**Kick-off: floor-mounted six-axis robot arm**

A rental firm lends robot cells to sheet-metal shops, a few weeks at a time, and wants a new arm for them. It will mostly take blanks from a stack, feed a press brake and put the bent parts down. Operators change with every rental, so the arm will be driven into things. It also travels often.

What we need:

- Carry 10 kg, with the load's centre up to 100 mm out from the tool face. Reach 1,450 mm from the base axis to the wrist centre.
- Swing at least 150° to each side. The three main axes run at 200°/s. Repeat within ±0.1 mm.
- An overrun at full speed may cost one small part, changed on site. The technician must be able to find zero again without measuring equipment.
- Weigh no more than 180 kg, for the firm's hoists, and fold to 1,250 mm or less above the mounting face.
- Fit the firm's plinths: four M16 on a 260 mm square, and two 12 mm dowels on its side lines, 70 mm ahead of its centre. The tool face is ISO 9409-1-50-4-M6.
- Work from the existing control cabinet (200 V servo drives) through one plug-in cable. Offer 6 bar air and 24 V signals for a gripper, at the elbow or beyond it.
- Live indoors with oil mist, mill scale and grit. It is not washed down.
- Remember its position through 12 months in store without power. Routine service must not mean taking a joint apart.

We plan 400 a year. The arm without its cabinet should cost no more than €14,000 to build. Processes and suppliers are open.

# The design

**A stretched arm sets the drives**

The worst static case is the arm stretched out level with 10 kg on it. I put the shoulder axis J2 150 mm in front of the base axis J1, make the upper arm 591 mm long, and set the forearm's axis 115 mm above the elbow axis J3, with 700 mm from there to the wrist centre. The reach is 150 + 591 + √(115² + 700²) = 1,450.4 mm.

The load then hangs up to 591 + √(115² + 888²) = 1,486 mm from J2, which is 146 N m. With my estimates for the links (upper arm 31 kg, elbow 17, forearm 11, wrist 3), J2 holds about 480 N m and J3 about 165. J5 holds 10 × 9.81 × 0.188 = 18 N m of load. J1 holds no weight but turns about 66 kg m². At 200°/s (3.49 rad/s) that is 400 J, which matters when somebody overruns the travel.

**One-sided arm, motors on the axes**

A forked upper arm would share the load between two sides, but it must straddle the J2 drive. From the arm's seat to the motor's end that is 347 mm, before the fork has any thickness. I hang the arm on one side instead, on the reducer's own output bearing, with the motor on the other side.

A parallel link would let the J3 motor sit on the turret. The motor weighs 3.2 kg, so this saves J2 only 3.2 × 9.81 × 0.591 = 19 N m, and it adds a link and two joints. The motor stays on the elbow. The 115 mm offset lets the J4 motor lie above J3: its underside is 93 mm above that axis, and the hub's radius is 78.

The wrist motors could sit in the elbow and drive through concentric shafts, about 540 mm long, with more bevel gears. Two belts along the forearm cost less, so the cost aim decides for them. The price is that motor leads must pass through J4.

**Torque, axis by axis**

J1 to J3 get cycloidal reducers, because they take shocks well. J1 and J2 use the same 2 kW, 6.4 N m motor.

- J1: 28 teeth drive 100, then 32.54:1, so 116:1. Rated 490 N m, peak 1,225, which brings the stretched arm to speed in about 0.2 s.
- J2: 121:1, 600 N m rated against 480 held, 1,500 peak.
- J3: 750 W, 107.66:1, 205 N m rated against 165, 610 peak.
- J4: 400 W, a 20:36 belt and a hollow 50:1 strain wave unit. After seal drag, (2.2 − 0.85) × 50 = 68 N m are left, and the axis is rated at 35. Its bearing allows 580 N m of tilt and sees 470 at most, by estimate.
- J5: 200 W, 80:1, 24 N m rated and 51 peak.
- J6: 200 W, 50:1, 11 N m, which holds 10 kg 112 mm off its axis. A belt and a pair of mitre gears take the drive round the corner at the wrist. Tilting J5 therefore turns J6 a little, and I have the controller cancel this.

**Iron behind the elbow, aluminium in front**

Each kilogram at the wrist costs J2 about 13 N m, so the elbow housing, forearm, wrist body and forearm covers are A356. Base, turret and upper arm are ductile iron, which is stiffer and carries the pressed-in stop pins. The upper arm is a hollow box, about 115 by 58 mm at its waist with walls of 8 to 9 mm. J2's full peak torque would put roughly 25 MPa in it.

All these are sand castings. At 400 a year patterns are cheap and dies are not, and the cost aim settles it. The process asks for draft, 2.5 mm of stock on most machined faces, and holes for cores and fixtures. One cover pattern serves both sides of the forearm. Shafts, gear blanks and bearing housings are turned. Guards, motor plates and panels are laser cut, so they need no press tools.

**Cables that twist**

With a motor on the J1 axis, the cables would need an outside loop. For 340° at the turret's 134 mm radius that means nearly 800 mm of moving cable in the open. I put the motor 80 mm behind the axis and take the cables up a fixed 36 mm bore. Loops in the base give them 1,080 mm for 170°, or 157°/m, and torsion cable allows 180. The wrist leads have a four-turn coil in the forearm: 1,280 mm for J4's 195°.

At J2 and J3 hollow reducers would be larger and dearer. The harness runs outside in a two-part conduit, which opens for repair. The gripper's air union and signal socket are in the top of the elbow.

**What gives in a crash**

Each of J1 to J3 has one 42CrMo4 pin that meets a cast lug just past each end of the range. J1's peak torque gives 1,225 / 0.145 = 8.4 kN on the pin, centred 37 mm from its root: 311 N m. The 20 mm pin bends fully at 20³/6 × 750 = 1,000 N m. Normal driving leaves it straight, and a crash bends it before it breaks the lug. J1 and J2 have pressed-in pins with a puller thread. J3's stands on aluminium, so it is 16 mm thick and has a bolted flange.

After a crash, a 6 mm gauge dropped into matching grooves finds zero on each joint.

**Building and servicing**

Motors, reducers, belts, bearings, seals, mitre gears and the main connector are bought. Assembly starts with the J1 reducer under the turret. The turret goes on the base, and the base is turned foot up for the carrier screws and cable tube. Then come the J1 motor, the J2 drive and the upper arm. The elbow is built with its two drives and bolted on, and the finished forearm and wrist follow. Harness, grease and covers come last.

J1 to J3 have grease ports on both sides of their gears, so new grease flushes out the old. Slotted motor plates tighten the belts. The encoder cells come out behind their own cover while the main plug stays in.

**Against the brief**

The model that follows still lacks the changes I ask for below. They hold up its release.

- Payload: met. All static torques are within the ratings. With the load 100 mm out, I have the controller ease the acceleration to keep J5 under 51 N m.
- Reach: met, 1,450.4 mm. An upper arm of 590 mm would leave it 0.6 mm short, so it measures 591.
- Swing: met, ±170°.
- Speed: designed for 200°/s, to be tested. J2's motor then turns at 121 × 200 / 6 = 4,033 rpm, above the 3,000 or so at which it gives its 2 kW. Those of J1 and J3 pass 3,500 too. The torque that all three have left there must be checked on their curves.
- Repeatability: to be tested. The J1 gears have 0.2 mm of play at the teeth, which is 0.2 / 62.5 / 32.54 × 1,450 = 0.14 mm at full reach. Hardened teeth left unground save money and use most of this tolerance. The play of the reducers and belts has yet to be added; if the sum is too much, the teeth must be ground and set closer.
- Overrun: to be tested on J1 to J3. I estimate 280 MPa in the base's lug against a yield of 320, which is a thin margin. With 0.06 mm of interference, a J1 or J2 pin takes roughly 40 kN or more to draw, and an M8 screw of class 12.9 yields at about 40. It needs a lighter fit or a larger puller thread, and then changing a bent one on site must be tried. Missed for J4 to J6: they have no hard stops, only the controller's limits, and a run past the end can damage the wrist leads or the fork. J4 and J5 need stops with a small part that gives first, J4's a trailing one because it turns 390°; their room and strength have to be worked out. J6 can turn on without harm to the arm, but can tear the user's lines to the gripper. So the handbook asks for couplings in them that pull apart first, and for the air one that shuts itself off.
- Finding zero: met. The gauge is a plain 6 mm piece with nothing to read off.
- Mass: 150 to 160 kg by estimate, to be weighed. Three M12 eyebolts lift the folded arm.
- Folded height: met, about 1,100 mm with J2 31° back and the forearm 34° below level.
- Plinth and tool face: met, with four 18 mm holes on the 260 mm square, 12 mm dowel holes 70 mm ahead, and four M6 on a 50 mm circle. The flange is 16.5 mm thick and the J6 case is 1.5 mm behind, so too long a screw in a through thread would jam the joint. The M6 threads therefore end 10 mm deep.
- Cabinet, air and signals: one socket takes every line, and 6 bar and 24 V reach the elbow, so these are met. The cabinet's fit isn't shown: the firm must tell us whether its drives give J1 and J2 34 A at peak and read these encoders. Beyond the elbow, the user's own lines must follow J4 to J6.
- Dirt: missed at the elbow and the base, and to be tested once they are closed. Gears and wrist are sealed. The base's connector plate and battery cover lie on rubber gaskets. The well round the J1 reducer drains outside, through four 8 mm holes in the drum's wall, as holes in its floor would lead oil and grit into the base. But the elbow's cover has no gasket, the elbow has an open notch at the J4 motor, and the J1 tube is open round its cables. The outside conduit can snag, so its loops need a guard or closer guides, still to be designed. The elbow's cover needs a gasket, and the notch, the tube and the other ways into the elbow and the base must be closed; how has to be worked out. The J4 motor's heat then has to be tested.
- Memory: met on capacity, but only if fresh cells go in before a full year in store. Two cells give 3,300 mAh / 0.3 mA = 11,000 h, or 15 months.
- Service: met for J1 to J3, the bevel gears, belts and cells. Missed for the three strain wave units, which have no grease port. Each needs one, and an outlet, within reach while the joint is whole; their place has to be worked out.
- Cost: not costed. The parts list must be priced against the €14,000 before release. Sand castings, wrist belts, the shared cover and motor, and unground gear teeth serve it.

design.py (build123d, millimetres) builds the pieces and their assembly, and ends with product, the parts list, where each made piece names the folder of its shop programs. Its other words: bodies: what moves as one, the first standing still; joins: how the copies of a body hold; joints: a tree, each at 0 in the pose drawn; couples: gears, screws, belts and cables; cables: drawn only; order: each copy with the way it comes from, and how far; show: about six seconds of the product at work; stands: false if it is held, hung or bolted down; mounted: what a wall, door or bench holds; yearly: how many are made in a year; spec: the ratings, loads, sizes and flows of such a product; drives: what moves each axis; tools: tool points with their payload. Part 1 of 5:

FILE: design.py
import math
from bisect import bisect
from collections import namedtuple
from functools import cache
from itertools import accumulate

from build123d import *


# ======== Axes. The arm reaches toward -x, the motors stand out toward -y, the upper arm lies on the +y side.
SHOULDER_OUT, SHOULDER_UP = 150, 415  # J2 from J1 and from the floor
ARM_L = 591  # J2 to J3
ELBOW_UP, FOREARM_L = 115, 700  # J3 to the forearm's axis, and along this to the wrist centre
FLANGE_OUT = 88  # wrist centre to the tool face
J2_POSE, J3_POSE, J5_POSE = -31, -65, -56  # from upright and level: J2 forward, J3 and J5 up
J1_RANGE, J2_RANGE, J3_RANGE = (-170, 170), (-85, 150), (-80, 185)  # J3 is stopped before the folded forearm meets the turret, at -84 or beyond
J4_RANGE, J5_RANGE, J6_RANGE = (-195, 195), (-135, 135), (-360, 360)

# ======== Shop sizes
DRAFT, STOCK = 1.2, 2.5  # draft and machining stock of the sand castings
LEAD_IN = 0.5  # chamfer of bores and spigots
EDGE_BREAK = 0.3  # on the cut edges of the castings that a hand meets
Lead = namedtuple("Lead", "length angle")  # the cone at a bore's mouth; its angle is from the axis
PLAIN_LEAD, RING_LEAD, SEAL_LEAD = Lead(LEAD_IN, 45), Lead(2.5, 20), Lead(1.2, 14)  # where metal, an O-ring or a lip seal goes in
PLAY = 0.04  # comes off a spigot's diameter
GRIP = 0.01  # a bearing's seat on a shaft is m5; in a housing it is H7
Thread = namedtuple("Thread", "pitch drill clear head key")
METRIC = {3: Thread(0.5, 2.5, 3.4, 5.5, 2.5), 4: Thread(0.7, 3.3, 4.5, 7, 3), 5: Thread(0.8, 4.2, 5.5, 8.5, 4), 6: Thread(1, 5, 6.6, 10, 5),
          8: Thread(1.25, 6.8, 9, 13, 6), 10: Thread(1.5, 8.5, 11, 16, 8), 12: Thread(1.75, 10.2, 13.5, 18, 10), 16: Thread(2, 14, 18, 24, 14)}
Ring = namedtuple("Ring", "pcd n m start")  # a bolt circle
Key = namedtuple("Key", "w length in_shaft in_hub")  # DIN 6885 A
BIG_KEY, J4_KEY, PULLEY_KEY, SMALL_KEY = Key(6, 25, 3.5, 2.8), Key(5, 20, 3, 2.3), Key(4, 16, 2.5, 1.8), Key(3, 10, 1.8, 1.4)
J5_KEY, J6_KEY = Key(3, 6, 1.8, 1.4), Key(2, 8, 1.2, 1)  # of the wave generators
DOWEL_D, DOWEL_L, DOWEL_OUT = 6, 16, 6  # a spring pin clocks each link on its reducer
PLUG_D, PLUG_PITCH, PLUG_L = 10, 1, 8  # grease plugs, DIN 906: one on each side of every greased gear, so that new grease flushes it
GREASE_WAY = PLUG_D - PLUG_PITCH
# Hard stops of J1 to J3: a pin of 42CrMo4, 750 MPa, meets a cast lug squarely at each end of the range. A crash at full speed bends the pin, and it is then renewed.
# Those of J1 and J2 are pressed into ductile iron, and drawn by the thread in their end. A drive's peak torque bends one with 350 N m at most, and it yields at 1,000 N m.
# J1's 400 J bend it 22 degrees with 32 to 43 kN; that is 280 MPa at most in the root of the base's lug, which yields at 320 and breaks at 500.
STOP_D, STOP_OUT, STOP_SEAT, STOP_PRESS, STOP_BOSS, PULLER_M, PULLER_L = 20, 45, 35, 0.06, 44, 8, 12
# That of J3 stands on aluminium, so it is thinner and has a bolted flange. The drive's peak bends it with 140 N m, and it yields at 510; J3's 74 J bend it 5 degrees with 19 to 24 kN.
# That is 107 MPa under its spigot, against 165 at which A356 yields, and 11 kN on a screw, against 19.
J3_PIN_D, J3_PIN_ROOT, J3_PIN_FLANGE, J3_PIN_SPIGOT, J3_PIN_BOLTS = 16, 1.2, (56, 10), (28, 8), Ring(44, 4, 6, 45)
BUFFER_D = 40  # the polyurethane sleeves on J2 and J3
J2_BUFFER, J3_BUFFER = (19.2, BUFFER_D, 43), (15.4, BUFFER_D, 37)  # before they are stretched on
MARK_W, MARK_L, MARK_RUN = 6, 8, 13  # zero marks: a groove on each side of a joint; a 6 mm gauge drops into both at zero only
J1_MARK_R, J2_MARK_R, J3_MARK_R, J4_MARK_R, J5_MARK_R, J6_MARK_R = 125, 100, 75, 80, 48.5, 29.5
J1_MARK_ANGLE, ZERO_FLAT_R, ZERO_FLAT, ZERO_PLATE = 262, 125.5, (48, 20), (24, 18)  # a bright plate on a flat of the drum frames the base's groove
PClip = namedtuple("PClip", "d w t reach m")  # rubber-lined, DIN 3016: the bundle, the band's width and thickness, screw to bundle, the screw
J1_CLIP, J4_CLIP = PClip(27, 12, 2, 31, 5), PClip(11, 9, 1.5, 13, 4)
BUSH_L, BUSH_LIP = 14, 2  # nylon bushes line the mouths of the cable tubes
POWER_JOINT, ENCODER_JOINT = (12, 30), (10, 25)  # diameter and length of a mated pair of in-line plugs
CORD, CORD_GROOVE, CORD_DEPTH = 2, 2.8, 1.55  # O-rings and their grooves
STRETCHED_RINGS = {"J1 case": 175, "J2 case": 145, "J3 case": 105, "Tube": 41}  # free bores of the rings that go in blind: 2% under their grooves' roots, so that they can't sag

# ======== Bought drives. A motor's shaft points along +z from its flange; a reducer lies along +z from its output face.
Motor = namedtuple("Motor", "frame flange stator brake encoder pilot bolts shaft shaft_l key collar socket outlet o_ring")  # outlet: from the encoder's end to its socket
BIG_MOTOR = Motor(100, 10, 112, 38, 40, 95, Ring(115, 4, 8, 45), 19, 55, BIG_KEY, 11, 28, 20, 80)  # 2 kW, J1 and J2
MID_MOTOR = Motor(80, 8, 88, 36, 28, 70, Ring(90, 4, 6, 45), 19, 35, BIG_KEY, 5, 20, 14, 56)  # 750 W, J3
SMALL_MOTOR = Motor(60, 6, 45, 24, 22, 50, Ring(70, 4, 4, 45), 11, 25, PULLEY_KEY, 0, 8, 15, 0)  # 200 W, J5 and J6, with flying leads in place of sockets
LONG_MOTOR = SMALL_MOTOR._replace(stator=62, shaft=14, shaft_l=28, key=J4_KEY, outlet=19)  # 400 W, J4: 2.2 N m at its sealed reducer, less 0.85 of drag, give 68 N m
MOTOR_PILOT_H, MOTOR_SEAT_H, MOTOR_END_M = 3, 3.2, 6
Cycloid = namedtuple("Cycloid", "od pilot length face seat case carrier bolts bore o_ring ways")  # face, seat: the two sides of the case's flange; ways: where grease passes, between the cranks
J1_UNIT = Cycloid(222, 182, 68, 38, 60, Ring(205, 12, 8, 15), 150, Ring(120, 9, 10, 0), 66, 100, Ring(88, 3, 0, 100))  # hollow, size 50
J2_UNIT = Cycloid(183, 151, 69.5, 21, 43, Ring(168, 12, 8, 15), 128, Ring(100, 9, 10, 0), 21, 40, Ring(22, 3, 0, 0))  # size 60
J3_UNIT = Cycloid(133, 110, 62, 20, 38, Ring(122, 12, 6, 15), 92, Ring(68, 9, 8, 0), 21, 40, Ring(22, 3, 0, 0))  # size 25
J1_RATIO, J2_RATIO, J3_RATIO, J4_RATIO, J5_RATIO, J6_RATIO = 32.54, 121, 107.66, 50, 80, 50
CARRIER_OUT, CARRIER_SEAT = 6, 4  # the carrier stands out of its case, and sinks into its link
J2_GEAR_TIP, J3_GEAR_TIP = 34, 28  # ends of the input gears
J4_OD, J4_BODY, J4_OUTPUT, J4_INPUT, J4_BORE = 147, 115, 96, 49, 36  # hollow strain wave unit, size 32; its bearing allows 580 N m of tilt, and gets 470 at most
J4_FACE, J4_SEAT, J4_BACK, J4_END, J4_OUTPUT_THREAD, J4_INPUT_THREAD = 13, 24, 58.5, 65.5, 12, 4.5
J4_CASE_BOLTS, J4_OUTPUT_BOLTS, J4_INPUT_BOLTS = Ring(132, 12, 5, 15), Ring(76, 12, 5, 0), Ring(42.5, 6, 3, 0)
J5_OD, J5_BODY, J5_OUTPUT, J5_SEAT, J5_BACK = 86, 70, 50, 23, 28  # flat strain wave unit, size 20
J5_CASE_BOLTS, J5_OUTPUT_BOLTS = Ring(78.5, 8, 3, 0), Ring(30, 8, 4, 22.5)
J6_BODY, J6_OUTPUT, J6_BACK = 62, 40, 29  # flat strain wave unit, size 17
J6_CASE_BOLTS, J6_OUTPUT_BOLTS = Ring(54, 6, 3, 0), Ring(22, 6, 4, 0)
J5_GENERATOR, J6_GENERATOR, J6_GENERATOR_BORE = (37.1, 45), (46, 58.2), 8  # their wave generators' hubs, from the wrist centre
J5_O_RING, WRIST_O_RING = 56, 40  # behind the J5 case; under its output and behind the J6 case
OUTPUT_OUT, OUTPUT_SEAT = 4, 2.5  # a strain wave unit's output stands out of its case, and sinks into its link

# ======== Base
FOOT, FOOT_T, FOOT_R, FOOT_X = 300, 16, 25, -25
ANCHOR_PITCH, ANCHOR_M, ANCHOR_SPOT, SPOT_DEPTH = 260, 16, 34, 2
DRAIN_ANGLES, DRAIN_Z, TOOLING_D = (60, 120, 240, 300), 143, 8  # the well drains through the drum's wall, beside the box; these holes also hold a casting on its fixture
FOOT_DOWEL_X, FOOT_DOWEL_D = -95, 12
DRUM_R, DRUM_H = 131, 202
BOX_FRONT, BOX_REAR, BOX_W, BOX_H, BOX_R = -148, 152, 192, 152, 16
BASE_WALL, ROOF_Z, WELL_Z, WELL_R = 12, 128, 140, 114
J1_Z, DECK_Z, DECK_D = 145, 125, 166  # the carrier's seat, and the face under it that the bolts bear on
PANEL_X, PANEL_Z, PANEL_W, PANEL_H, PANEL_T = 155, 75, 166, 116, 4  # connector plate
WINDOW_W, WINDOW_H = 134, 100
BASE_EARTH_AT = (69, 26)  # under the deck
J1_STOP_R, J1_STOP_ANGLE = 145, 158  # the pin under the turret
J1_LUG_W, J1_LUG_R, J1_LUG_Z = 28.5, 152, 176  # the lug opposite, which stands on the box and leans on the drum
J1_OUTLET_Z, J1_WAY_D, OUTLET_RIB = 136, 8, 20  # J1's old grease leaves through a rib in the well
TAG_Y, TAG_Z, TAG_W, TAG_H, TAG_T = 36, 88, 76, 56, 0.8  # rating plate

# ======== Turret
PLATE_Z, PLATE_T, PLATE_R = J1_Z + J1_UNIT.seat, 23, 134
TOE_AT, TOE_R = (-92, 82), 62  # lobe of the plate under the tower
DOME_Z, DOME_R, DOME_FOOT_R = 266, 92, 126  # gear housing
J1_PAD_Z, PAD_W, PAD_R = 280, 110, 14  # motor pads
TOWER_NEAR, TOWER_FAR, TOWER_BACK, RING_R = 23, 128, -22, 101
TOWER_SLANT, TOWER_FOOT_X = 38, -100  # the tower's front leaves the ring so many degrees under level, and ends upright
POCKET_Y, WEB_T = 98, 15  # the tower is hollow under the ring
TOWER_POCKETS = [(-166, 315), (-98, 264), (-98, 324)], [(-83, 269), (-37, 269), (-37, 398), (-83, 334)]
RIB_X, RIB_OUTLINE = -98, [(-10, 365), (-20, 282), (-78, 250)]
LUG_X, LUG_Z, LUG_Y = -162, 270, 92  # the lug that stops J2 forward
REAR_LUG_X, REAR_LUG_Z = -6, 439  # and backward
J2_PAD_Y, J2_Y = -12, 135  # the motor's and the carrier's face
TOWER_DRAFT = 1  # the tower leaves its core box along y
LIFT_M, LIFT_THREAD, LIFT_BOSS = 12, 22, 32  # three threads for DIN 580 eyebolts, round the folded arm's centre of mass; the eyebolts come out before it runs
LIFT_R, LIFT_ANGLES, LIFT_Z, RING_LIFT_Y, RING_LIFT_UP = 100, (60, 240), 258, 48, 104  # two on the gear housing, one on the ring
CHAMBER_D, CHAMBER_Z, PINION_ROOM_D = 156, 248, 48  # room of the J1 gears
J2_THROAT_D, J2_ROOM_Y = 60, 38
J1_DRAIN_ANGLE, J1_DRAIN_Z, J2_DRAIN_ANGLE, J2_DRAIN_R = 232, 220, 37, 82  # drain plugs of the gear rooms: in the plate's rim, and under the J2 motor's pad, so many degrees forward
SUMP_W, SUMP_DEPTH = 14, 20  # cored behind the one of J2
MODULE, PINION_TEETH, WHEEL_TEETH, BACKLASH = 1.25, 28, 100, 0.1  # the teeth are hardened and not ground
J1_MOTOR_X = MODULE * (PINION_TEETH + WHEEL_TEETH) / 2
WHEEL_Z, WHEEL_W, WHEEL_WEB, WHEEL_BORE, WHEEL_RECESS, WHEEL_BOLTS = 225.5, 18, 10, 55, 104, Ring(67, 6, 5, 0)
PINION_Z, PINION_W, PINION_HUB = 224.5, 20, 30
TUBE_D, TUBE_BORE, TUBE_TOP, TUBE_FLANGE_D, TUBE_FLANGE_T, TUBE_BOLTS = 45, 36, 279, 74, 6, Ring(61, 4, 5, 45)  # J1 cable tube
SEAL_OD, SEAL_W, SEAL_WAY = 58, 7, 60  # its lip seal goes in from above, through a notch in the motor's pad, and lies flush, so that nothing collects on it
V_RING_H, V_RING_W = 5, 7  # a V-ring on the tube runs on the seal's steel back, and sheds grit and water
TUBE_TIP, TUBE_CONE = 41.5, 5  # the lead-in that DIN 3760 asks for
J1_BUSH_BORE, J1_CLIP_Z = 33, 288  # a clip on the turret holds the cables in the tube's middle

# ======== Upper arm, along z from J2. Rows: along, front, back, inner face, outer face, fullness (outside, inside), parting
ARM_PARTING, ARM_HUB_R, ARM_HEAD_R = 139, 106, 80
ARM_ROWS = [(*row, ARM_PARTING) for row in [
    (-ARM_HUB_R, -ARM_HUB_R, ARM_HUB_R, 133, 178, (5, 3)), (12, -105, 105, 133, 178, (5, 3)), (70, -94, 92, 133, 178, (5, 3)),
    (135, -80, 72, 131, 176, (5, 3.5)), (210, -69, 62, 119, 171, (4.5, 4.5)), (320, -61, 58, 107, 163, (4, 5)), (420, -58, 57, 98, 156, (3.5, 5)),
    (500, -64, 64, 94, 151, (3.5, 5)), (575, -79, 79, 94, 150, (3.5, 5)), (ARM_L + ARM_HEAD_R, -ARM_HEAD_R, ARM_HEAD_R, 94, 150, (3.5, 5))]]
ARM_ROOM_ROWS = [(100, -74, 68, 141, 169, 3.5), (210, -60, 53, 127, 163, 3.5), (320, -52, 49, 115, 155, 3.5), (420, -49, 48, 106, 148, 3.5), (518, -56, 56, 102, 143, 3.5)]
ARM_EYES, ARM_EYE_D = (212, 420), 46  # core holes in the inner face
J3_Y = 96  # the J3 carrier's face
Hub = namedtuple("Hub", "unit at face pad_d well_d floor cap_d cap_seat top")
LOWER_HUB = Hub(J2_UNIT, 0, J2_Y, 152, 124, 155, 152, 172, 176)
UPPER_HUB = Hub(J3_UNIT, ARM_L, J3_Y, 112, 90, 114, 118, 145, 150)
CLAMP_PADS, CLAMP_PAD_W, CLAMP_PAD_L = ((250, 171), (390, 161)), 56, 32  # place and height
J2_STOP_R, J2_STOP_ANGLE, J2_STOP_Y = 135, 15, 133  # the pin in the inner face, so many degrees forward
J3_LUG_ANGLE, J3_LUG_R, J3_LUG_RAMP, J3_LUG_Y = 37, (90, 132), (46, 150), (100, 146)  # a lug on each flank stops J3; its face points at that axis
CONDUIT_D, CONDUIT_BORE, HARNESS_D = 25, 20, 18
CLAMP_W, CLAMP_L, CLAMP_H, CLAMP_PITCH, CLAMP_FLARE = 30, 52, 18, 40, 5  # one half of a round conduit holder, and the radius of its mouths
TURRET_CLAMP_Y, TURRET_CLAMP_Z, TURRET_CLAMP_DIP = 104, 340, 15  # it leads the conduit down, under the upper arm

# ======== Elbow, about J3. Rows: along, bottom, top, far side, near side, fullness, parting
ELBOW_FRONT, ELBOW_REAR, ELBOW_WALL = -157, 25, 6
ELBOW_ROWS = [(ELBOW_FRONT - STOCK, 33, 198, -81, 81, 2.1, 0), (-110, 36, 202, -85, 89, 2.4, 0), (-50, 44, 204, -87, 91, 2.6, 0), (ELBOW_REAR + 2, 46, 202, -86, 88, 2.6, 0)]
HUB_R, J3_PAD_Y, HUB_FAR = 78, -25, 88
NOTCH_X, NOTCH_Y, NOTCH_LOW, NOTCH_HIGH = -42, -52, 84, 152  # the J4 motor shows here
ELBOW_VENTS, VENT_D = [(x, z) for x in (-30, -2) for z in (100, 136)], 5.5  # opposite the notch; they also hold the casting on its fixture
J3_THROAT_D, J3_ROOM_D, J3_ROOM_Y = 46, 102, -2
J3_STOP_R, J3_STOP_ANGLE = 120, sum(J3_RANGE) / 2  # the pin stands midway in the sector that the upper arm never sweeps
J3_STOP_PAD, J3_STOP_WALL, J3_STOP_TIE = 62, 24, 44  # its pad, the metal under this, and the rib that ties it to the hub
FITTING_AT, FITTING_BOSS = (-104, 158), 40  # the conduit enters beside it
FITTING_M, FITTING_PITCH, FITTING_THREAD, FITTING_L, CONDUIT_END, BREAKOUT = 25, 1.5, 10, 32, 10, 14
LEAD_BEND, LEAD_WINDOW_D = 22, 28  # behind it the leads bend to the rear in a cast duct, which ends in a window in the belt's web and guard
LEAD_WINDOW = HUB_FAR - BREAKOUT - LEAD_BEND, FITTING_AT[1]
J4_X, BULKHEAD_X = -162, -124  # the J4 output's face; the back of the wall that holds the unit
J4_PLATE_X, PLATE_STEEL = -78, 4
J4_PLATE_OUTLINE = [(-77, 95), (-50, 66), (-33, 66), (-30, 82), (-17, 86), (-17, 148), (2, 164), (2, 181), (-19, 181), (-41, 169), (-48, 159), (-77, 153)]
GUARD_X, GUARD_T = -86, 5  # a web round that plate and the guard beside it shuts the belt in
GUARD_OPENING = [(-72, 98), (-46, 72), (-30, 83), (30, 83), (42, 96), (42, 122), (56, 142), (30, 172), (3, 178), (-19, 178), (-72, 152)]
GUARD_OUTLINE, GUARD_LUGS = [(-14, 81), (32, 81), (44, 94), (44, 119), (62, 124), (62, 137), (35, 175), (5, 180), (5, 163), (-14, 147)], ((54, 131), (30, 166))
GUARD_SLOT, GUARD_TAB_Y, GUARD_TAB, GUARD_TAB_L, GUARD_CLIP_OUT = 22, 19, (-6, 19), 33, 29  # its slot round the tube, and the tab bent out of this for the leads' clip
GAUGE_AT, GAUGE_WALL = (-93, -22, 201), 15  # a tension gauge reaches the belt's upper span through this port
VALVE_SEATS_X, VALVE_SEAT_Y, VALVE_SEAT_Z, VALVE_SEAT_D, TOP_BOSS_D = (-55, -5), 12, 201, 14, 20  # two M6 for the user's valve or ejector
OUTLETS_X, OUTLET_Y, OUTLET_Z = (-43, -19), 36, 195  # the gripper's air and signals come out beside them, so that nothing hangs on the rear cover
OUTLET_M, OUTLET_PITCH, OUTLET_TAIL, OUTLET_SPOT, OUTLET_WALL = 12, 1, 18, 22, 10
J4_LUGS, LUG_D, LUG_SPOT = ((-42, 74), (-8, 172), (-36, 161)), 14, 28  # carry the J4 motor plate
FEED_R, FEED_SECTORS = 70, ((10, 22), (60, 104), (122, 134), (218, 230))  # pads on the wall, through which the bulkhead feeds those lugs as the casting freezes; about J4
FEED_RIB_W, FEED_RIB_AT = 20, (16, 186)  # and a rib that leads on to the bosses in the top
COVER_LOW, COVER_TOP, COVER_SIDES, COVER_CORNER = 84, 199, (-82, 84), 62  # rear cover
COVER_LUGS, COVER_LUG_D, SHEET_T, BEND_R = ((-52, 176), (52, 176), (72, 104)), 10, 2, 2
GROMMET_AT, GROMMET_SLOT = (0, 103), 9  # for the J3 leads; the slot lets the cover come off them
FLAP_LOW, FLAP_TOP, FLAP_L = 87, 112, 54  # the cover's flap in the notch
ENCODER_HOLE = 57  # the J4 motor's encoder stands out of the cover, with room to slide
J4_TUBE_D, J4_TUBE_BORE, J4_TUBE_L, J4_TUBE_HEAD, J4_BUSH_BORE = 27, 22, 88, 3, 20

# ======== Forearm, from the wrist centre back. Rows as for the elbow
WRIST_R, ROOT_X, ROOT_R, ROOT_T, NECK_R, NECK_BLEND = 50, 528, 79, 12, 62, 7
FOREARM_ROWS = [(-WRIST_R, -WRIST_R, WRIST_R, -73, 73, 6, 0), (20, -WRIST_R, WRIST_R, -73, 73, 6, 0), (190, -WRIST_R, WRIST_R, -73, 73, 6, 0),
                (280, -52, 56, -70, 70, 4.8, 0), (360, -53, 59, -63, 63, 3.3, 0), (450, -57, 61, -61, 61, 2.3, 0), (ROOT_X - 6, -NECK_R, NECK_R, -NECK_R, NECK_R, 2, 0)]
FOREARM_ROOM_ROWS = [(92, -44, 44, -45, 45, 4, 0), (190, -44, 44, -45, 45, 4, 0), (300, -46, 51, -45, 45, 4, 0), (375, -48, 53, -55, 55, 3, 0),
                     (450, -51, 55, -55, 55, 2.3, 0), (500, -52, 53, -53, 53, 2, 0), (ROOT_X - 8, -48, 48, -48, 48, 2, 0)]
ROOT_PILOT, ROOT_PILOT_H, ROOT_PLAY, ROOT_PCD, ROOT_M = 104, 5, 0.1, 145, 5
ROOT_ANGLES = [middle + turn for middle in (90, 270) for turn in (-30, -10, 10, 30)]  # the screws lie above and below, where a straight driver passes the forearm
SIDE_Y, SIDE_END = 52, 322  # the flat sides under the covers
FORK_Y, THROAT_X = 41, 86
THROAT_RIB_X, THROAT_RIB_Z = 103, 33  # a rib above and below, behind the throat, through which the risers feed the near side as the casting freezes
COVER_R, COVER_L, COVER_H, COVER_WALL, COVER_BOSS_H = 47, 272, 22, 4, 6
GASKET_T, GASKET_GAP = 2, 1.6  # free and squeezed; soft sheet, 50 Shore A, so that the cover's nose presses it too
COVER_SCREWS = [(x, z) for x in (30, 124, 218) for z in (-40, 40)] + [(COVER_L + 40, 0)]  # the first pair stands close behind the J5 unit, and holds the nose down
BELT_PITCH, BELT_W, BELT_Y = 5, 9, 61  # HTD 5M
PULLEY_TEETH, J4_PULLEY_TEETH, PULLEY_W = 20, 36, 11
J4_BELT_TEETH, J5_BELT_TEETH, J6_BELT_TEETH = 48, 115, 75
J4_MOTOR_OUT, J4_MOTOR_RISE = 48.3, 10  # between the J4 pulleys, and degrees above level
J5_MOTOR_X, J6_MOTOR_X = ((n - PULLEY_TEETH) * BELT_PITCH / 2 for n in (J5_BELT_TEETH, J6_BELT_TEETH))
LEDGE_Y, LEDGE_T, MOTOR_WINDOW, MOTOR_WINDOW_W = 42, 8, (-34, 46), 62  # a wrist motor's seat, from its axis toward its plugs
TAIL_HOLE_W, TAIL_HOLE_RUN = 62, 10  # its encoder looks through the other side; both motors' leads come out beside that of J5
LEAD_GRIP_X, LEAD_GRIP_D, LEAD_GRIP_L = 291, 22, 7  # there they meet the wrist harness, which leaves the near side through a split grommet
WRIST_LEADS = [(5, 2, -6), (5, -5, -2), (4, -4, 4), (4, 3, 5)]  # diameter and place in it: J6 and J5 power, J5 and J6 encoder
COIL_X, COIL_R, COIL_PITCH, COIL_TURNS, COIL_LANE = 470, 36, 32, 4, 5.5  # in the forearm they lie side by side in a heat-set coil, which winds up and opens as J4 turns
MOTOR_PLATE, MOTOR_PLATE_W, SLOT_TRAVEL = (-50, 62), 64, 5
MOTOR_PLATE_SCREWS = [(x, z) for x in (-41, 53) for z in (-22, 22)]
SUPPORT, SUPPORT_FLOAT, RETAINER_D = (55, 72, 9), 0.5, 85  # the bearing opposite the J5 unit
RELIEF_D, RELIEF_H = 87, 5  # milled in the cover, to clear the retainer
RETAINER_BOLTS = Ring(78, 4, 3, 45)

# ======== Wrist, about the wrist centre, with the tool toward -z
BARREL_R, BARREL_Y, NOSE_R, NOSE_L = 48, 38.5, 38, 68
J5_Y, WRIST_WALL_Y, J6_SEAT = 24, 19, 39  # the J5 output's face, the wall that it holds, the floor of the nose's bore
CROSS_BODY, CROSS_BOLTS, J6_HOUSING_BODY = 38, Ring(46, 6, 3, 0), 30  # the two bearing housings
HOUSING_START = 25
SHAFT_BEARING, FIRST_BEARING = (10, 19, 5), 26  # 6800, with C3 clearance for its tight seat
CROSS_BEARING, CROSS_END, J6_BEARING, J6_END = 46, 67, 40, 57.5  # second bearing and end of each bevel shaft
J6_STEP = 44.7  # the J6 shaft's step stays inside its second bearing, so that the wave generator bears on a spacer
SHOULDER_BORE, RING_RELIEF = SHAFT_BEARING[1] - 2.5, 1  # a shoulder bears on the outer ring only
CROSS_SEAL, CROSS_SEAL_AT, HOUSING_GROOVE = (10, 17, 5), 40, 32  # a lip seal between the cross shaft's bearings, and an O-ring round each housing
J5_BEARINGS, J5_SPACER, J5_HOUSING_T, J5_ROOM_D = (24.1, 48), (10.2, 13, 8), 2.5, 41  # the J5 shaft runs in a 6800 on each side of its wave generator
END_WASHER, END_CAP, CAP_PRESS = (3.2, 12, 1), (13, 4.5), 0.08  # clamps the J6 wave generator, two spacers and both inner rings to the shaft's collar, through the output's bore, which the cap then shuts
MITRE_TEETH, MITRE_FACE, MITRE_BORE, MITRE_HUB, MITRE_BACK, MITRE_PIN, MITRE_PIN_AT, MITRE_BACKLASH = 20, 6, 8, 20, 23, 3, 19, 0.06
TOOL_D, TOOL_BORE, TOOL_BORE_H, TOOL_T, TOOL_BOLTS, TOOL_DOWEL = 63, 31.5, 10, 16.5, Ring(50, 4, 6, 45), 6  # ISO 9409-1-50-4-M6
J6_OUT = FLANGE_OUT - TOOL_T + OUTPUT_SEAT  # the J6 output's face

# ======== On the connector plate: x across, y up, z out of the base
SOCKET_AT, SOCKET_SIZE, SOCKET_CUTOUT, SOCKET_PITCH = (0, 25), (140, 43, 29), (112, 35), (130, 32)  # heavy-duty housing, size 24 B
SOCKET_MODULES, SOCKET_MODULE = 6, (14.6, 32, 8)  # its frame is full; a module's pitch, length and height over the floor
SOCKET_TAIL, GRIP_DEPTH, GRIP_T, GRIP_Y = 16, 42, 8, -5  # its inserts' crimp ends, and the grip frame behind them
BASE_CABLES = [(35, 9), (-5, 6), (13, 9), (3, 6), (-20, HARNESS_D)]  # place in that frame and diameter: J1 and J2 power and encoder, and the arm's harness
EARTH_AT, LOCK_WASHER_T = (-61.5, 25), 0.5
HATCH_AT, HATCH_SIZE, HATCH_CUTOUT, HATCH_PITCH = (0, -25), (134, 48), (108, 40), (123, 34)  # the battery cover

# ======== On the battery cover
CELL_D, CELL_L, CELLS_AT, CELL_UP = 14.5, 33.5, ((-43, 0), (-22, 0)), 13  # two ER14335 in spring clips
CLIP_T, CLIP_W, CLIP_PINCH = 0.5, 12, 0.3
BOARD_AT, BOARD_SIZE, BOARD_PITCH, BOARD_T, SPACER_L = (25, 0), (54, 38), (45, 29), 1.6, 5
BOARD_PLUGS, PIN_PITCH = [(x, BOARD_SIZE[1] / 2 - 7, BOARD_T) for x in (-12, 0, 12)], 2.5  # two cells in, the encoders' supply out


# ---- Lofted bodies
def section(x, y0, y1, z0, z1, n, mid, slope, side):
    """The outline across X at x: y0 to y1 wide at height mid, z0 to z1 high. n: 2 an ellipse, 3 full, 6 nearly square; (above, below) if they differ. Both halves lean in from mid by slope, the draft."""
    y, half, edges = (y0 + y1) / 2, (y1 - y0) / 2, []
    for high, power in zip((z1 - mid, z0 - mid), n if isinstance(n, tuple) else (n, n)):
        if abs(high) < 1e-6:
            edges.append(Edge.make_line((x, y1, mid), (x, y0, mid)))
            continue
        lean = min(slope * abs(high), 0.6 * half)
        turns = [k * math.pi / 400 for k in range(401)]
        rise = [abs(math.sin(t)) ** (2 / power) if 0 < k < 400 else 0 for k, t in enumerate(turns)]
        fine = [Vector(x, y + (half - lean * r) * math.copysign(abs(math.cos(t)) ** (2 / power), math.cos(t)), mid + high * r) for t, r in zip(turns, rise)]
        run = [0, *accumulate((b - a).length for a, b in zip(fine, fine[1:]))]
        spots = [(bisect(run, s := run[-1] * k / 12) - 1, s) for k in range(1, 12)]
        points = [fine[0], *(fine[i] + (fine[i + 1] - fine[i]) * ((s - run[i]) / (run[i + 1] - run[i])) for i, s in spots), fine[-1]]
        ways = [Vector(0, -lean, way * high).normalized() * (run[-1] / 12) for way in (1, -1)]
        edges.append(Edge.make_spline(points, ways, parameters=list(range(13)), scale=False))
    return Wire([edges[side < 0], Edge.make_line((x, y0, mid), (x, y1, mid))] if side else edges)


def rounded(s, depth, how):
    """Rows that close the end s over depth: a "dome", a barrel about "y" or "z" (which narrows at its tip, for draft), or "flat" with an edge of that radius."""
    x, y0, y1, z0, z1, n, mid = s
    y, out = (y0 + y1) / 2, []
    for f in (0.12, 0.2, 0.3, 0.4, 0.5, 0.6, 0.7, 0.8, 0.87, 0.93, 0.97, 0.99, 1):
        fy, fz = {"dome": (f, f), "y": (1, f), "z": (f, 1 - (1 - f) ** 4 * 1.3), "flat": (1, 1)}[how]
        edge = abs(depth) * (1 - f) * (how == "flat")
        out.append((x + depth * (1 - math.sqrt(1 - f * f)), y + (y0 - y) * fy + edge, y + (y1 - y) * fy - edge, mid + (z0 - mid) * fz + edge, mid + (z1 - mid) * fz - edge, n, mid))
    return out


def even(rows):
    """Rows at even steps, on curves that pass through the given ones and never overshoot them: a loft through uneven sections bulges."""
    flat = [(*r[:5], *(r[5] if isinstance(r[5], tuple) else (r[5], r[5])), r[6]) for r in rows]
    steps = [math.hypot(b[0] - a[0], max(abs(v - u) for u, v in zip(a[1:5], b[1:5]))) for a, b in zip(flat, flat[1:])]
    rates = [[(v - u) / h for u, v in zip(a, b)] for a, b, h in zip(flat, flat[1:], steps)]
    slopes = [rates[0], *([2 * p * q / (p + q) if p * q > 0 else 0 for p, q in zip(a, b)] for a, b in zip(rates, rates[1:])), rates[-1]]
    out, count = [], min(max(round(sum(steps) / 15), 20), 40)
    for i in range(count):
        s, k = i * sum(steps) / (count - 1), 0
        while k < len(steps) - 1 and s > steps[k]:
            s, k = s - steps[k], k + 1
        t, h = s / steps[k], steps[k]
        r = [(1 + 2 * t) * (1 - t) ** 2 * a + t * (1 - t) ** 2 * h * p + t * t * (3 - 2 * t) * b + t * t * (t - 1) * h * q for a, b, p, q in zip(flat[k], flat[k + 1], slopes[k], slopes[k + 1])]
        out.append((*r[:5], (r[5], r[6]), r[7]))
    return out


def laid(rows, wall, start, end, past):
    rows = [(*r[:5], r[5] if len(r) > 5 else 2.5, r[6] if len(r) > 6 else (r[3] + r[4]) / 2) for r in rows]
    if wall:
        slope = lambda k, i: (rows[min(k + 1, len(rows) - 1)][i] - rows[max(k - 1, 0)][i]) / (rows[min(k + 1, len(rows) - 1)][0] - rows[max(k - 1, 0)][0])
        rows = [(r[0], *(r[i] + wall * math.hypot(1, slope(k, i)) * (1 if i % 2 else -1) for i in range(1, 5)), *r[5:]) for k, r in enumerate(rows)]
    for way, how in ((1, start), (-1, end)):
        first, rest = (rows[0], rows[1:]) if way > 0 else (rows[-1], rows[-2::-1])
        first = (first[0] + way * (wall if how else -past * bool(wall)), *first[1:])
        rows = ((rounded(first, way * max(how[0] - wall, 1), how[1]) if how else [first]) + rest)[::way]
    return even(rows)


def body(rows, wall=0.0, start=None, end=None, side=0, past=1.0, draft=1.5, at=Plane.XY):
    """A smooth solid along X through rows (x, y0, y1, z0, z1, n, mid); n and mid may be left off; mid = z0 (a flat bottom) is for solid bodies with square or dome ends only.
    start, end: (depth, "dome", "y", "z" or "flat") closes that end inside the first or last x, round or with an edge radius, and the next row lies further in than depth; None cuts it square and leaves it open.
    With wall: the room inside, which runs past an open end. side: 1 or -1 gives only what lies above or below mid; a room then reaches 1 past it, so that a half shell is the one less the other. at: where X, Y and Z lie."""
    rows = [(*r[:6], r[6] - side * bool(wall)) for r in laid(rows, wall, start, end, past)]
    near = [(rows[max(k - 1, 0)], rows[min(k + 1, len(rows) - 1)]) for k in range(len(rows))]
    steep = [min(math.hypot(1, max(abs(b[1] - a[1]), abs(b[2] - a[2])) / (b[0] - a[0])), 4) for a, b in near]
    return Solid.make_loft([at * section(*r, math.tan(math.radians(draft)) * s, side) for r, s in zip(rows, steep)])


# ======== Features that many pieces share
UP, DOWN = (Align.CENTER, Align.CENTER, Align.MIN), (Align.CENTER, Align.CENTER, Align.MAX)
X, Y, Z = Vector(1, 0, 0), Vector(0, 1, 0), Vector(0, 0, 1)
OVER = Rot(180, 0, 0)
Tapped = namedtuple("Tapped", "places m depth through", defaults=[False])  # each place looks out of the metal


def facing(origin, normal, across=None):
    """A place whose z looks along normal."""
    return Plane(origin, across or (Y if abs(normal.X) > 0.9 else X), normal).location


def spots(ring, on=Location(), turn=0):
    """The places of a bolt circle."""
    return [on * Rot(0, 0, ring.start + turn + k * 360 / ring.n) * Pos(ring.pcd / 2, 0, 0) for k in range(ring.n)]


def dowel_spot(ring, on=Location()):
    """Midway between a bolt circle's first two screws."""
    return spots(ring, on, 180 / ring.n)[0]


def half_section(points):
    """A sketch for revolving about z, from (radius, z) points."""
    with BuildSketch(Plane.XZ) as half:
        with BuildLine():
            Polyline(*points, close=True)
        make_face()
    return half.sketch


def contour(steps, inside=False):
    """(radius, z) points along steps (diameter, from z, to z), with a lead-in at every outside corner; where two steps don't meet, a cone joins them."""
    way, points = -1 if inside else 1, []
    for k, (d, z0, z1) in enumerate(steps):
        r = d / 2
        drops = [way * (r - steps[j][0] / 2) * (abs(steps[j][end] - z) < 1e-6) if 0 <= j < len(steps) else LEAD_IN * (z1 > z0) for j, end, z in ((k - 1, 2, z0), (k + 1, 1, z1))]
        low, high = (min(LEAD_IN, drop) for drop in drops)
        points += [(r - way * low, z0), (r, z0 + LEAD_IN)] if low > 0 else [(r, z0)]
        points += [(r, z1 - LEAD_IN), (r - way * high, z1)] if high > 0 else [(r, z1)]
    return [p for k, p in enumerate(points) if k == 0 or math.dist(p, points[k - 1]) > 1e-6]


def turned(outside, inside=None):
    """The half section of a turned piece."""
    back = contour(inside, True)[::-1] if inside else [(0, outside[-1][2]), (0, outside[0][1])]
    return half_section(contour(outside) + back)


@cache
def cutter(*points):
    with BuildPart() as tool:
        revolve(half_section(points), Axis.Z)
    return tool.part


def cut(places, tool):
    with Locations(*places):
        add(tool, mode=Mode.SUBTRACT)


def drill(places, d, depth, above=0):
    """Plain holes, and flat-bottomed recesses."""
    cut(places, cutter((0, above), (d / 2, above), (d / 2, -depth), (0, -depth)))


def bore(place, d, depth, lead=PLAIN_LEAD):
    """A seat with a lead-in."""
    mouth = d / 2 + lead.length * math.tan(math.radians(lead.angle))
    cut([place], cutter((0, 0), (mouth, 0), (d / 2, -lead.length), (d / 2, -depth), (0, -depth)))


def round_holes(places, d):
    with Locations(*[(p.position.X, p.position.Y) for p in places]):
        Circle(d / 2, mode=Mode.SUBTRACT)


def drilled_depth(holes):
    return holes.depth + 3 * METRIC[holes.m].pitch


def tap(holes):
    """Tapped holes; blind ones are drilled three pitches deeper and end in the drill's point."""
    r, core, deep = holes.m / 2, METRIC[holes.m].drill / 2, drilled_depth(holes)
    if holes.through:
        drill(holes.places, holes.m, holes.depth)
    else:
        cut(holes.places, cutter((0, 0), (r, 0), (r, -holes.depth), (core, -holes.depth), (core, -deep), (0, -deep - 0.6 * core)))


def port(places, depth):
    """Grease ports: a fine thread, drilled on into the gear room."""
    r, core = PLUG_D / 2, GREASE_WAY / 2
    cut(places, cutter((0, 2), (r, 2), (r, -PLUG_L - 3), (core, -PLUG_L - 3), (core, -depth), (0, -depth - 0.6 * core)))


Mark = namedtuple("Mark", "place length", defaults=[MARK_L])  # the place's x points away from the joint's axis


def zero_mark(mark):
    with BuildSketch(Plane(mark.place * Pos(MARK_RUN / 2, 0))) as slot:
        SlotCenterToCenter(MARK_RUN, MARK_W)
    extrude(slot.sketch, amount=-mark.length, mode=Mode.SUBTRACT)


def skim(place, w=900, h=900):
    """Faces off what stands above a place."""
    with Locations(place):
        Box(w, h, 20, align=UP, mode=Mode.SUBTRACT)


def keyseat(d, key, middle):
    """A closed keyway on the +x side of a shaft along z."""
    with BuildSketch(Plane((d / 2 - key.in_shaft, 0, middle), Z, X)) as slot:
        SlotOverall(key.length, key.w)
    extrude(slot.sketch, amount=key.w, mode=Mode.SUBTRACT)


def keyway(d, key, low, high):
    """An open keyway on the +x side of a bore along z."""
    with Locations((0, 0, low)):
        Box(d / 2 + key.in_hub, key.w, high - low, align=(Align.MIN, Align.CENTER, Align.MIN), mode=Mode.SUBTRACT)


def stud(place, d, height, draft=DRAFT):
    """A drafted round boss that rises from a place; d is its diameter at the top."""
    with Locations(place):
        Cone(d / 2 + height * math.tan(math.radians(draft)), d / 2, height, align=UP)


def edges_at(part, z):
    return [e for e in part.edges() if abs(e.bounding_box().min.Z - z) < 0.01 and abs(e.bounding_box().max.Z - z) < 0.01]


def hollow_edges(part):
    """The edges in a casting's inside corners."""
    beside, found = {}, []
    for face in part.faces():
        for edge in face.edges():
            beside.setdefault(edge, []).append(face)
    for edge, faces in beside.items():
        if len(faces) == 2:
            a, b = (face.normal_at(edge @ 0.5) for face in faces)
            if a.dot(b) < 0.95 and part.is_inside(edge @ 0.5 + (a - b).normalized() * 0.2):
                found.append(edge)
    return found


def case_taps(unit, at, depth):
    """Where a cycloidal reducer's case is screwed to its housing."""
    return Tapped(spots(unit.case, at * Pos(0, 0, unit.seat) * OVER), unit.case.m, depth)


def motor_length(motor):
    return motor.flange + motor.stator + motor.brake + motor.encoder


Groove = namedtuple("Groove", "place d depth")  # of an O-ring of bore d that seals on a face


def motor_groove(motor, pad):
    """In the floor of the pilot's recess; shallower by the gap under the pilot."""
    return Groove(pad * Pos(0, 0, -MOTOR_SEAT_H), motor.o_ring, CORD_DEPTH - MOTOR_SEAT_H + MOTOR_PILOT_H)


def carrier_groove(unit, at):
    return Groove(at, unit.o_ring, CORD_DEPTH)


def groove_radii(seal):
    return [seal.d / 2 + (CORD + way * CORD_GROOVE) / 2 for way in (-1, 1)]


def face_groove(seal):
    inner, outer = groove_radii(seal)
    cut([seal.place], cutter((inner, 0), (outer, 0), (outer, -seal.depth), (inner, -seal.depth)))


def motor_seat(motor, pad):
    """The pilot's recess in a motor pad, with the groove of its O-ring."""
    bore(pad, motor.pilot, MOTOR_SEAT_H)
    face_groove(motor_groove(motor, pad))


# ======== Base: ductile iron, EN-GJS-500-7 like the turret and the upper arm, open below. A skin is the outside as cast, with its stock; a room is what the core leaves.
J1_AT = Pos(0, 0, J1_Z)
PANEL_SEAT = facing((PANEL_X, 0, PANEL_Z), X)
PANEL_AT = PANEL_SEAT * Pos(0, 0, GASKET_GAP)  # the connector plate lies on a gasket
TAG_AT = Pos(BOX_FRONT, TAG_Y, -STOCK) * Rot(0, DRAFT, 0) * facing((0, 0, TAG_Z), -X)
ANCHORS = [Pos(FOOT_X + i * ANCHOR_PITCH / 2, j * ANCHOR_PITCH / 2, FOOT_T - SPOT_DEPTH) for i in (-1, 1) for j in (-1, 1)]
FOOT_DOWELS = [Pos(FOOT_DOWEL_X, j * ANCHOR_PITCH / 2, 0) * OVER for j in (-1, 1)]
DRAIN_HOLES = [Rot(0, 0, a) * facing((DRUM_R, 0, DRAIN_Z), X) for a in DRAIN_ANGLES]
DECK_AT = Pos(0, 0, DECK_Z) * OVER
J1_CARRIER_HOLES, J1_DOWEL = spots(J1_UNIT.bolts, DECK_AT), dowel_spot(J1_UNIT.bolts, J1_AT * OVER)
TUBE_TAPS = Tapped(spots(TUBE_BOLTS, DECK_AT), TUBE_BOLTS.m, 12)
PANEL_SCREWS = [Pos(i * (PANEL_W / 2 - 8), j * (PANEL_H / 2 - 14)) for i in (-1, 1) for j in (-1, 0, 1)]
PANEL_TAPS = Tapped([PANEL_SEAT * p for p in PANEL_SCREWS], 5, 9)
BASE_MARK = Mark(Rot(0, 0, J1_MARK_ANGLE) * Pos(J1_MARK_R, 0, DRUM_H))
ZERO_AT = Rot(0, 0, J1_MARK_ANGLE) * facing((ZERO_FLAT_R, 0, DRUM_H - ZERO_FLAT[1] / 2), X)
J1_WAY, J1_OUTLET_R = spots(J1_UNIT.ways, J1_AT)[0], DRUM_R - 3
J1_OUTLET, J1_OUTLET_L = Rot(0, 0, J1_UNIT.ways.start) * facing((J1_OUTLET_R, 0, J1_OUTLET_Z), X), J1_OUTLET_R - J1_UNIT.ways.pcd / 2 + 5
BASE_EARTH_TAP = Tapped([facing((*BASE_EARTH_AT, DECK_Z), -Z, Y)], 4, 6)


@cache
def base_skin():
    floor = Plane.XY.offset(-STOCK)
    with BuildPart() as skin:
        with BuildSketch(floor):
            with Locations(((BOX_FRONT + BOX_REAR) / 2, 0)):
                RectangleRounded(BOX_REAR - BOX_FRONT, BOX_W, BOX_R)
        extrude(amount=BOX_H + STOCK, taper=DRAFT)
        fillet(skin.edges().group_by(Axis.Z)[-1], 5)
        with BuildSketch(floor):
            Circle(DRUM_R)
        extrude(amount=DRUM_H + 2 * STOCK, taper=DRAFT)
        fillet(hollow_edges(skin.part), 4)
        with BuildSketch(floor):
            with Locations((FOOT_X, 0)):
                RectangleRounded(FOOT, FOOT, FOOT_R)
        extrude(amount=FOOT_T + STOCK, taper=DRAFT)
        fillet(hollow_edges(skin.part), 5)
        with BuildSketch(floor):  # pad of the connector plate
            with Locations((PANEL_X + STOCK + 2 - 12, 0)):
                RectangleRounded(24, PANEL_W + 6, 4)
        extrude(amount=PANEL_Z + PANEL_H / 2 + STOCK + 2, taper=DRAFT)
        fillet([e for e in hollow_edges(skin.part) if e.center().X > BOX_REAR - 5], 3)
        with BuildSketch(Plane(Rot(0, 0, J1_STOP_ANGLE + 180) * Pos(J1_LUG_R, 0, BOX_H - 8))):  # the stop's lug
            RectangleRounded(J1_LUG_R - WELL_R - 4, J1_LUG_W, 5, align=(Align.MAX, Align.CENTER))
        extrude(amount=J1_LUG_Z - BOX_H + 8, taper=DRAFT)
        fillet([e for e in hollow_edges(skin.part) if e.center().Z > BOX_H - 5], 3)
        top = DRUM_H + STOCK  # the well in which the J1 reducer stands
        deck = J1_Z + CARRIER_SEAT + STOCK
        revolve(half_section([(0, top), (WELL_R + 2.5, top), (WELL_R, WELL_Z), (DECK_D / 2 + 4, WELL_Z), (DECK_D / 2, deck), (0, deck)]), Axis.Z, mode=Mode.SUBTRACT)
        fillet(edges_at(skin.part, WELL_Z), 4)
        with BuildSketch(Plane(Rot(0, 0, J1_UNIT.ways.start) * Pos(DECK_D / 2 - 4, 0, J1_OUTLET_Z))):
            Rectangle(WELL_R - DECK_D / 2 + 8, OUTLET_RIB + 2, align=(Align.MIN, Align.CENTER))
        extrude(amount=OUTLET_RIB / 2, taper=10)
    return skin.part


@cache
def base_room():
    floor, height = Plane.XY.offset(-STOCK), ROOF_Z + STOCK
    with BuildPart() as room:
        with BuildSketch(floor):
            with Locations(((BOX_FRONT + BOX_REAR) / 2, 0)):
                RectangleRounded(BOX_REAR - BOX_FRONT - 2 * BASE_WALL, BOX_W - 2 * BASE_WALL, BOX_R)
        extrude(amount=height, taper=DRAFT)
        with BuildSketch(floor):
            Circle(DRUM_R - BASE_WALL)
        extrude(amount=height, taper=DRAFT)
        fillet(edges_at(room.part, ROOF_Z), 4)
        with Locations((0, 0, DECK_Z - STOCK)):
            Cone(DECK_D / 2, DECK_D / 2 + 6, 6, align=UP, mode=Mode.SUBTRACT)
        Cylinder(TUBE_D / 2 - STOCK, J1_Z + 10, align=UP)
        with BuildSketch(Plane(PANEL_AT).offset(-30)):
            RectangleRounded(WINDOW_W, WINDOW_H, 10)
        extrude(amount=40)
    return room.part


def make_base():
    with BuildPart() as base:
        add(base_skin())
        add(base_room(), mode=Mode.SUBTRACT)
        for place in (OVER, Pos(0, 0, DRUM_H), PANEL_SEAT):
            skim(place)
        drill([DECK_AT], DECK_D + 14, 0, above=10)
        drill([Pos(0, 0, J1_Z + CARRIER_SEAT)], DECK_D + 14, 0, above=10)
        bore(Pos(0, 0, J1_Z + CARRIER_SEAT), J1_UNIT.carrier, CARRIER_SEAT)
        face_groove(carrier_groove(J1_UNIT, J1_AT))
        bore(DECK_AT, TUBE_D, J1_Z - DECK_Z, RING_LEAD)
        drill(J1_CARRIER_HOLES, METRIC[J1_UNIT.bolts.m].clear, J1_Z - DECK_Z)
        drill([J1_DOWEL], DOWEL_D, 0, above=J1_Z - DECK_Z)
        drill(ANCHORS, ANCHOR_SPOT, 0, above=5)
        drill(ANCHORS, METRIC[ANCHOR_M].clear, FOOT_T)
        drill(DRAIN_HOLES, TOOLING_D, DRUM_R - WELL_R + 6)
        drill(FOOT_DOWELS, FOOT_DOWEL_D, FOOT_T)
        drill([J1_WAY], J1_WAY_D, J1_Z - J1_OUTLET_Z)
        port([J1_OUTLET], J1_OUTLET_L)
        skim(ZERO_AT, *ZERO_FLAT)
        zero_mark(BASE_MARK)
        for holes in (TUBE_TAPS, PANEL_TAPS, BASE_EARTH_TAP):
            tap(holes)
    return base.part

# ======== Turret: ductile iron, in the base's coordinates
J2_CENTRE = Vector(-SHOULDER_OUT, SHOULDER_UP)
J2_AT = facing((-SHOULDER_OUT, J2_Y, SHOULDER_UP), -Y)
J1_PAD, J2_PAD = Pos(J1_MOTOR_X, 0, J1_PAD_Z), facing((-SHOULDER_OUT, J2_PAD_Y, SHOULDER_UP), -Y)
J1_CASE_TAPS, J2_CASE_TAPS = case_taps(J1_UNIT, J1_AT, 16), case_taps(J2_UNIT, J2_AT, 16)
J1_MOTOR_TAPS, J2_MOTOR_TAPS = (Tapped(spots(BIG_MOTOR.bolts, pad), BIG_MOTOR.bolts.m, 17) for pad in (J1_PAD, J2_PAD))
J1_STOP = Rot(0, 0, J1_STOP_ANGLE) * Pos(J1_STOP_R, 0, PLATE_Z) * OVER
TOWER_HOLES = [facing((x, TOWER_FAR, z), Y) for x, z in ((-112, 298), (-56, 316))]  # they drain the pockets, and hold the casting on its fixture
LIFT_TAPS = Tapped([*(Rot(0, 0, a) * Pos(LIFT_R, 0, LIFT_Z) for a in LIFT_ANGLES), Pos(-SHOULDER_OUT, RING_LIFT_Y, SHOULDER_UP + RING_LIFT_UP)], LIFT_M, LIFT_THREAD)
TURRET_MARKS = Mark(Rot(0, 0, J1_MARK_ANGLE) * Pos(J1_MARK_R, 0, PLATE_Z) * OVER), Mark(facing((-SHOULDER_OUT - J2_MARK_R, TOWER_FAR, SHOULDER_UP), Y, -X))
J1_CLIP_TAP = Tapped([facing((-J1_CLIP.reach, J1_CLIP.d / 2 + J1_CLIP.t, J1_CLIP_Z), -Y)], J1_CLIP.m, 12)
TURRET_CLAMP = Pos(TOWER_BACK, TOWER_FAR + STOCK, TURRET_CLAMP_Z) * Rot(0, 0, -TOWER_DRAFT) * facing((0, TURRET_CLAMP_Y - TOWER_FAR - STOCK, 0), X, Z) * Rot(0, 0, -TURRET_CLAMP_DIP)
TURRET_CLAMP_TAPS = Tapped([TURRET_CLAMP * Pos(i * CLAMP_PITCH / 2, 0, 0) for i in (-1, 1)], 5, 11)
J1_PORTS = [Pos(6, y, DOME_Z) for y in (-58, 58)]  # inlet and vent
J2_PORT = Pos(-SHOULDER_OUT, 54, SHOULDER_UP) * Rot(0, -73, 0) * Pos(0, 0, RING_R - 1.5)
J1_DRAIN, J1_DRAIN_L = Rot(0, 0, J1_DRAIN_ANGLE) * facing((PLATE_R - 0.5, 0, J1_DRAIN_Z), X), PLATE_R - CHAMBER_D / 2 + 2
J2_DRAIN, J2_DRAIN_L = Pos(-SHOULDER_OUT, TOWER_NEAR, SHOULDER_UP) * Rot(0, J2_DRAIN_ANGLE, 0) * facing((0, 0, -J2_DRAIN_R), -Y, Z), J2_ROOM_Y - TOWER_NEAR
SEAL_AT = Pos(0, 0, DOME_Z)


def tower_outline():
    """The tower from the side: the ring, and the leg that slants back to the plate."""
    slant = math.radians(TOWER_SLANT)
    r, low = RING_R, PLATE_Z + 10
    front = J2_CENTRE + Vector(-math.sin(slant), -math.cos(slant)) * r
    back = J2_CENTRE + Vector(math.cos(math.radians(30)), math.sin(math.radians(30))) * r
    knee = Vector(TOWER_FOOT_X, front.Y - (TOWER_FOOT_X - front.X) * math.tan(slant))
    shoulder = Vector(TOWER_BACK, back.Y - (TOWER_BACK - back.X) * math.tan(math.radians(60)))
    with BuildSketch(Plane.XZ) as outline:
        with BuildLine() as rim:
            Polyline(front, knee, (TOWER_FOOT_X, low), (TOWER_BACK, low), shoulder, back)
            ThreePointArc(back, J2_CENTRE + Vector(-r, 0), front)
            fillet([v for v in rim.vertices() if min((Vector(v) - p).length for p in (knee, shoulder)) < 0.01], 30)
        make_face()
    return outline.sketch


def hull(*discs):
    """The outline round discs (centre, radius), taken anticlockwise."""
    tangents = []
    for (a, ra), (b, rb) in zip(discs, discs[1:] + discs[:1]):
        out = (b - a).normalized().rotate(Axis.Z, -math.degrees(math.acos((ra - rb) / (b - a).length)))
        tangents.append((a + out * ra, b + out * rb))
    with BuildSketch() as outline:
        with BuildLine():
            for (start, end), (onward, _) in zip(tangents, tangents[1:] + tangents[:1]):
                Line(start, end)
                TangentArc(end, onward, tangent=end - start)
        make_face()
    return outline.sketch


def turret_foot():
    """The plate, the gear housing on it and the pad of the J1 motor."""
    low = PLATE_Z - STOCK
    with BuildPart() as foot:
        with BuildSketch(Plane.XY.offset(low)):
            add(hull((Vector(), PLATE_R), (Vector(TOE_AT), TOE_R), (J1_STOP.position - Z * PLATE_Z, STOP_BOSS / 2 + 4)))
        extrude(amount=PLATE_T + STOCK, taper=DRAFT)
        fillet(foot.edges().group_by(Axis.Z)[-1], 2)
        with Locations((0, 0, PLATE_Z + PLATE_T)):
            Cone(DOME_FOOT_R, DOME_R, DOME_Z - PLATE_Z - PLATE_T, align=UP)
        fillet(foot.edges().group_by(Axis.Z)[-1], 12)
        fillet(hollow_edges(foot.part), 6)
        with BuildSketch(Plane.XY.offset(low)):
            with Locations((J1_MOTOR_X, 0)):
                RectangleRounded(PAD_W + 3, PAD_W + 3, PAD_R)
        extrude(amount=J1_PAD_Z + STOCK - low, taper=DRAFT)
        fillet(hollow_edges(foot.part), 3)
        stud(J1_STOP * OVER, STOP_BOSS, STOP_SEAT + 7)
        for seat in LIFT_TAPS.places[:2]:
            stud(seat * Pos(0, 0, PLATE_Z + PLATE_T - LIFT_Z), LIFT_BOSS, LIFT_Z + STOCK - PLATE_Z - PLATE_T, 5)
    return foot.part


def turret_tower():
    """The ring of J2 on its leg, with the motor's pad."""
    with BuildPart() as tower:
        extrude(Pos(0, TOWER_FAR + STOCK, 0) * tower_outline(), amount=TOWER_FAR + STOCK - TOWER_NEAR, dir=-Y, taper=TOWER_DRAFT)
        fillet([e for e in tower.edges().group_by(Axis.Y)[0] if e.center().Z > PLATE_Z + 11], 5)
        with BuildSketch(Plane.XZ.offset(-TOWER_NEAR)):  # a pocket on each side of the rib
            for outline in TOWER_POCKETS:
                Polygon(*outline, align=None)
            fillet(vertices(), 7)
        extrude(amount=TOWER_NEAR - POCKET_Y, taper=1.5 * TOWER_DRAFT, mode=Mode.SUBTRACT)
        with BuildSketch(Plane(J2_PAD).offset(J2_PAD_Y - TOWER_NEAR - 1)):
            RectangleRounded(PAD_W + 1, PAD_W + 1, PAD_R)
        extrude(amount=TOWER_NEAR + 1 - J2_PAD_Y + STOCK, taper=TOWER_DRAFT)
        fillet(hollow_edges(tower.part), 4)
        with BuildSketch(Plane.XZ.offset(-TOWER_FAR - STOCK)):  # the lugs of the J2 stop
            Polygon((LUG_X, LUG_Z + 40), (LUG_X, LUG_Z), (LUG_X + 55, LUG_Z - 12), align=None)
            Polygon((REAR_LUG_X, REAR_LUG_Z), (REAR_LUG_X - 50, REAR_LUG_Z), (TOWER_BACK - 8, REAR_LUG_Z - 50), (REAR_LUG_X, REAR_LUG_Z - 26), align=None)
            fillet([v for v in vertices() if abs(v.X - REAR_LUG_X) < 0.01 or math.dist((v.X, v.Y), (LUG_X, LUG_Z)) < 0.01], 6)
        extrude(amount=TOWER_FAR + STOCK - LUG_Y, taper=TOWER_DRAFT)
        fillet(hollow_edges(tower.part), 4)
        with BuildSketch(Plane(LIFT_TAPS.places[2]).offset(-12)):  # the eyebolt's boss runs out toward the far face, so that it draws
            SlotCenterPoint((0, LIFT_BOSS / 4), (0, 0), LIFT_BOSS + 2)
        extrude(amount=12 + STOCK, taper=5)
    return tower.part


@cache
def turret_skin():
    with BuildPart() as skin:
        add([turret_foot(), turret_tower()])
        with BuildPart():  # the rib, which thins toward its edge
            with BuildSketch(Plane.YZ.offset(RIB_X - 1)):
                Polygon((TOWER_NEAR + 8, RIB_OUTLINE[0][1]), *RIB_OUTLINE, (RIB_OUTLINE[-1][0], PLATE_Z + 10), (TOWER_NEAR + 8, PLATE_Z + 10), align=None)
                fillet(vertices().sort_by_distance(RIB_OUTLINE[1])[0], 30)
            extrude(amount=WEB_T + 2)
            with BuildSketch(Plane.XZ.offset(-TOWER_NEAR - 10)):
                with Locations((RIB_X + WEB_T / 2, DOME_Z)):
                    Rectangle(WEB_T, 300)
            extrude(amount=120, taper=TOWER_DRAFT, mode=Mode.INTERSECT)
        with BuildSketch(Plane(J1_CLIP_TAP.places[0] * Pos(-0.5, 0, -14))):  # the seat of the cables' clip
            RectangleRounded(11, 18, 4)
        extrude(amount=14, taper=TOWER_DRAFT)
        skim(facing((0, TOWER_FAR + STOCK, SHOULDER_UP), Y))
    return skin.part


@cache
def j1_room():
    low, pilot_top = PLATE_Z - STOCK, J1_Z + J1_UNIT.length + 1
    with BuildPart() as room:
        revolve(half_section([(0, low), (J1_UNIT.pilot / 2 - STOCK, low), (J1_UNIT.pilot / 2 - STOCK, pilot_top - STOCK), (CHAMBER_D / 2 + 1, pilot_top - STOCK),
                              (CHAMBER_D / 2, CHAMBER_Z - 4), (CHAMBER_D / 2 - 4, CHAMBER_Z), (SEAL_OD / 2 - STOCK, CHAMBER_Z), (SEAL_OD / 2 - STOCK, DOME_Z),
                              (SEAL_WAY / 2, DOME_Z), (SEAL_WAY / 2, J1_PAD_Z + STOCK), (0, J1_PAD_Z + STOCK)]), Axis.Z)
        with Locations((J1_MOTOR_X, 0, pilot_top)):
            Cylinder(PINION_ROOM_D / 2, J1_PAD_Z + STOCK - pilot_top, align=UP)
    return room.part


def reducer_room(unit, at, mouth, room_d, room_end, throat_d, pad):
    """The cored room for a solid reducer and its input gear, measured from the carrier's face."""
    outer, inner = unit.od / 2 + 1 - STOCK, unit.pilot / 2 - STOCK
    with BuildPart() as room:
        revolve(half_section([(0, mouth), (outer, mouth), (outer, unit.seat - STOCK), (inner, unit.seat - STOCK), (inner, unit.length + 2 - STOCK),
                              (room_d / 2, unit.length + 2 - STOCK), (room_d / 2 - 1, room_end - 6), (room_d / 2 - 7, room_end), (throat_d / 2, room_end),
                              (throat_d / 2, pad), (0, pad)]), Axis.Z)
    return room.part.moved(at)


def reducer_seat(unit, at, mouth):
    """The counterbore for the case's flange and the bore for its pilot."""
    bore(at * Pos(0, 0, mouth) * OVER, unit.od + 2, unit.seat - mouth)
    bore(at * Pos(0, 0, unit.seat) * OVER, unit.pilot, unit.length + 2 - unit.seat, RING_LEAD)
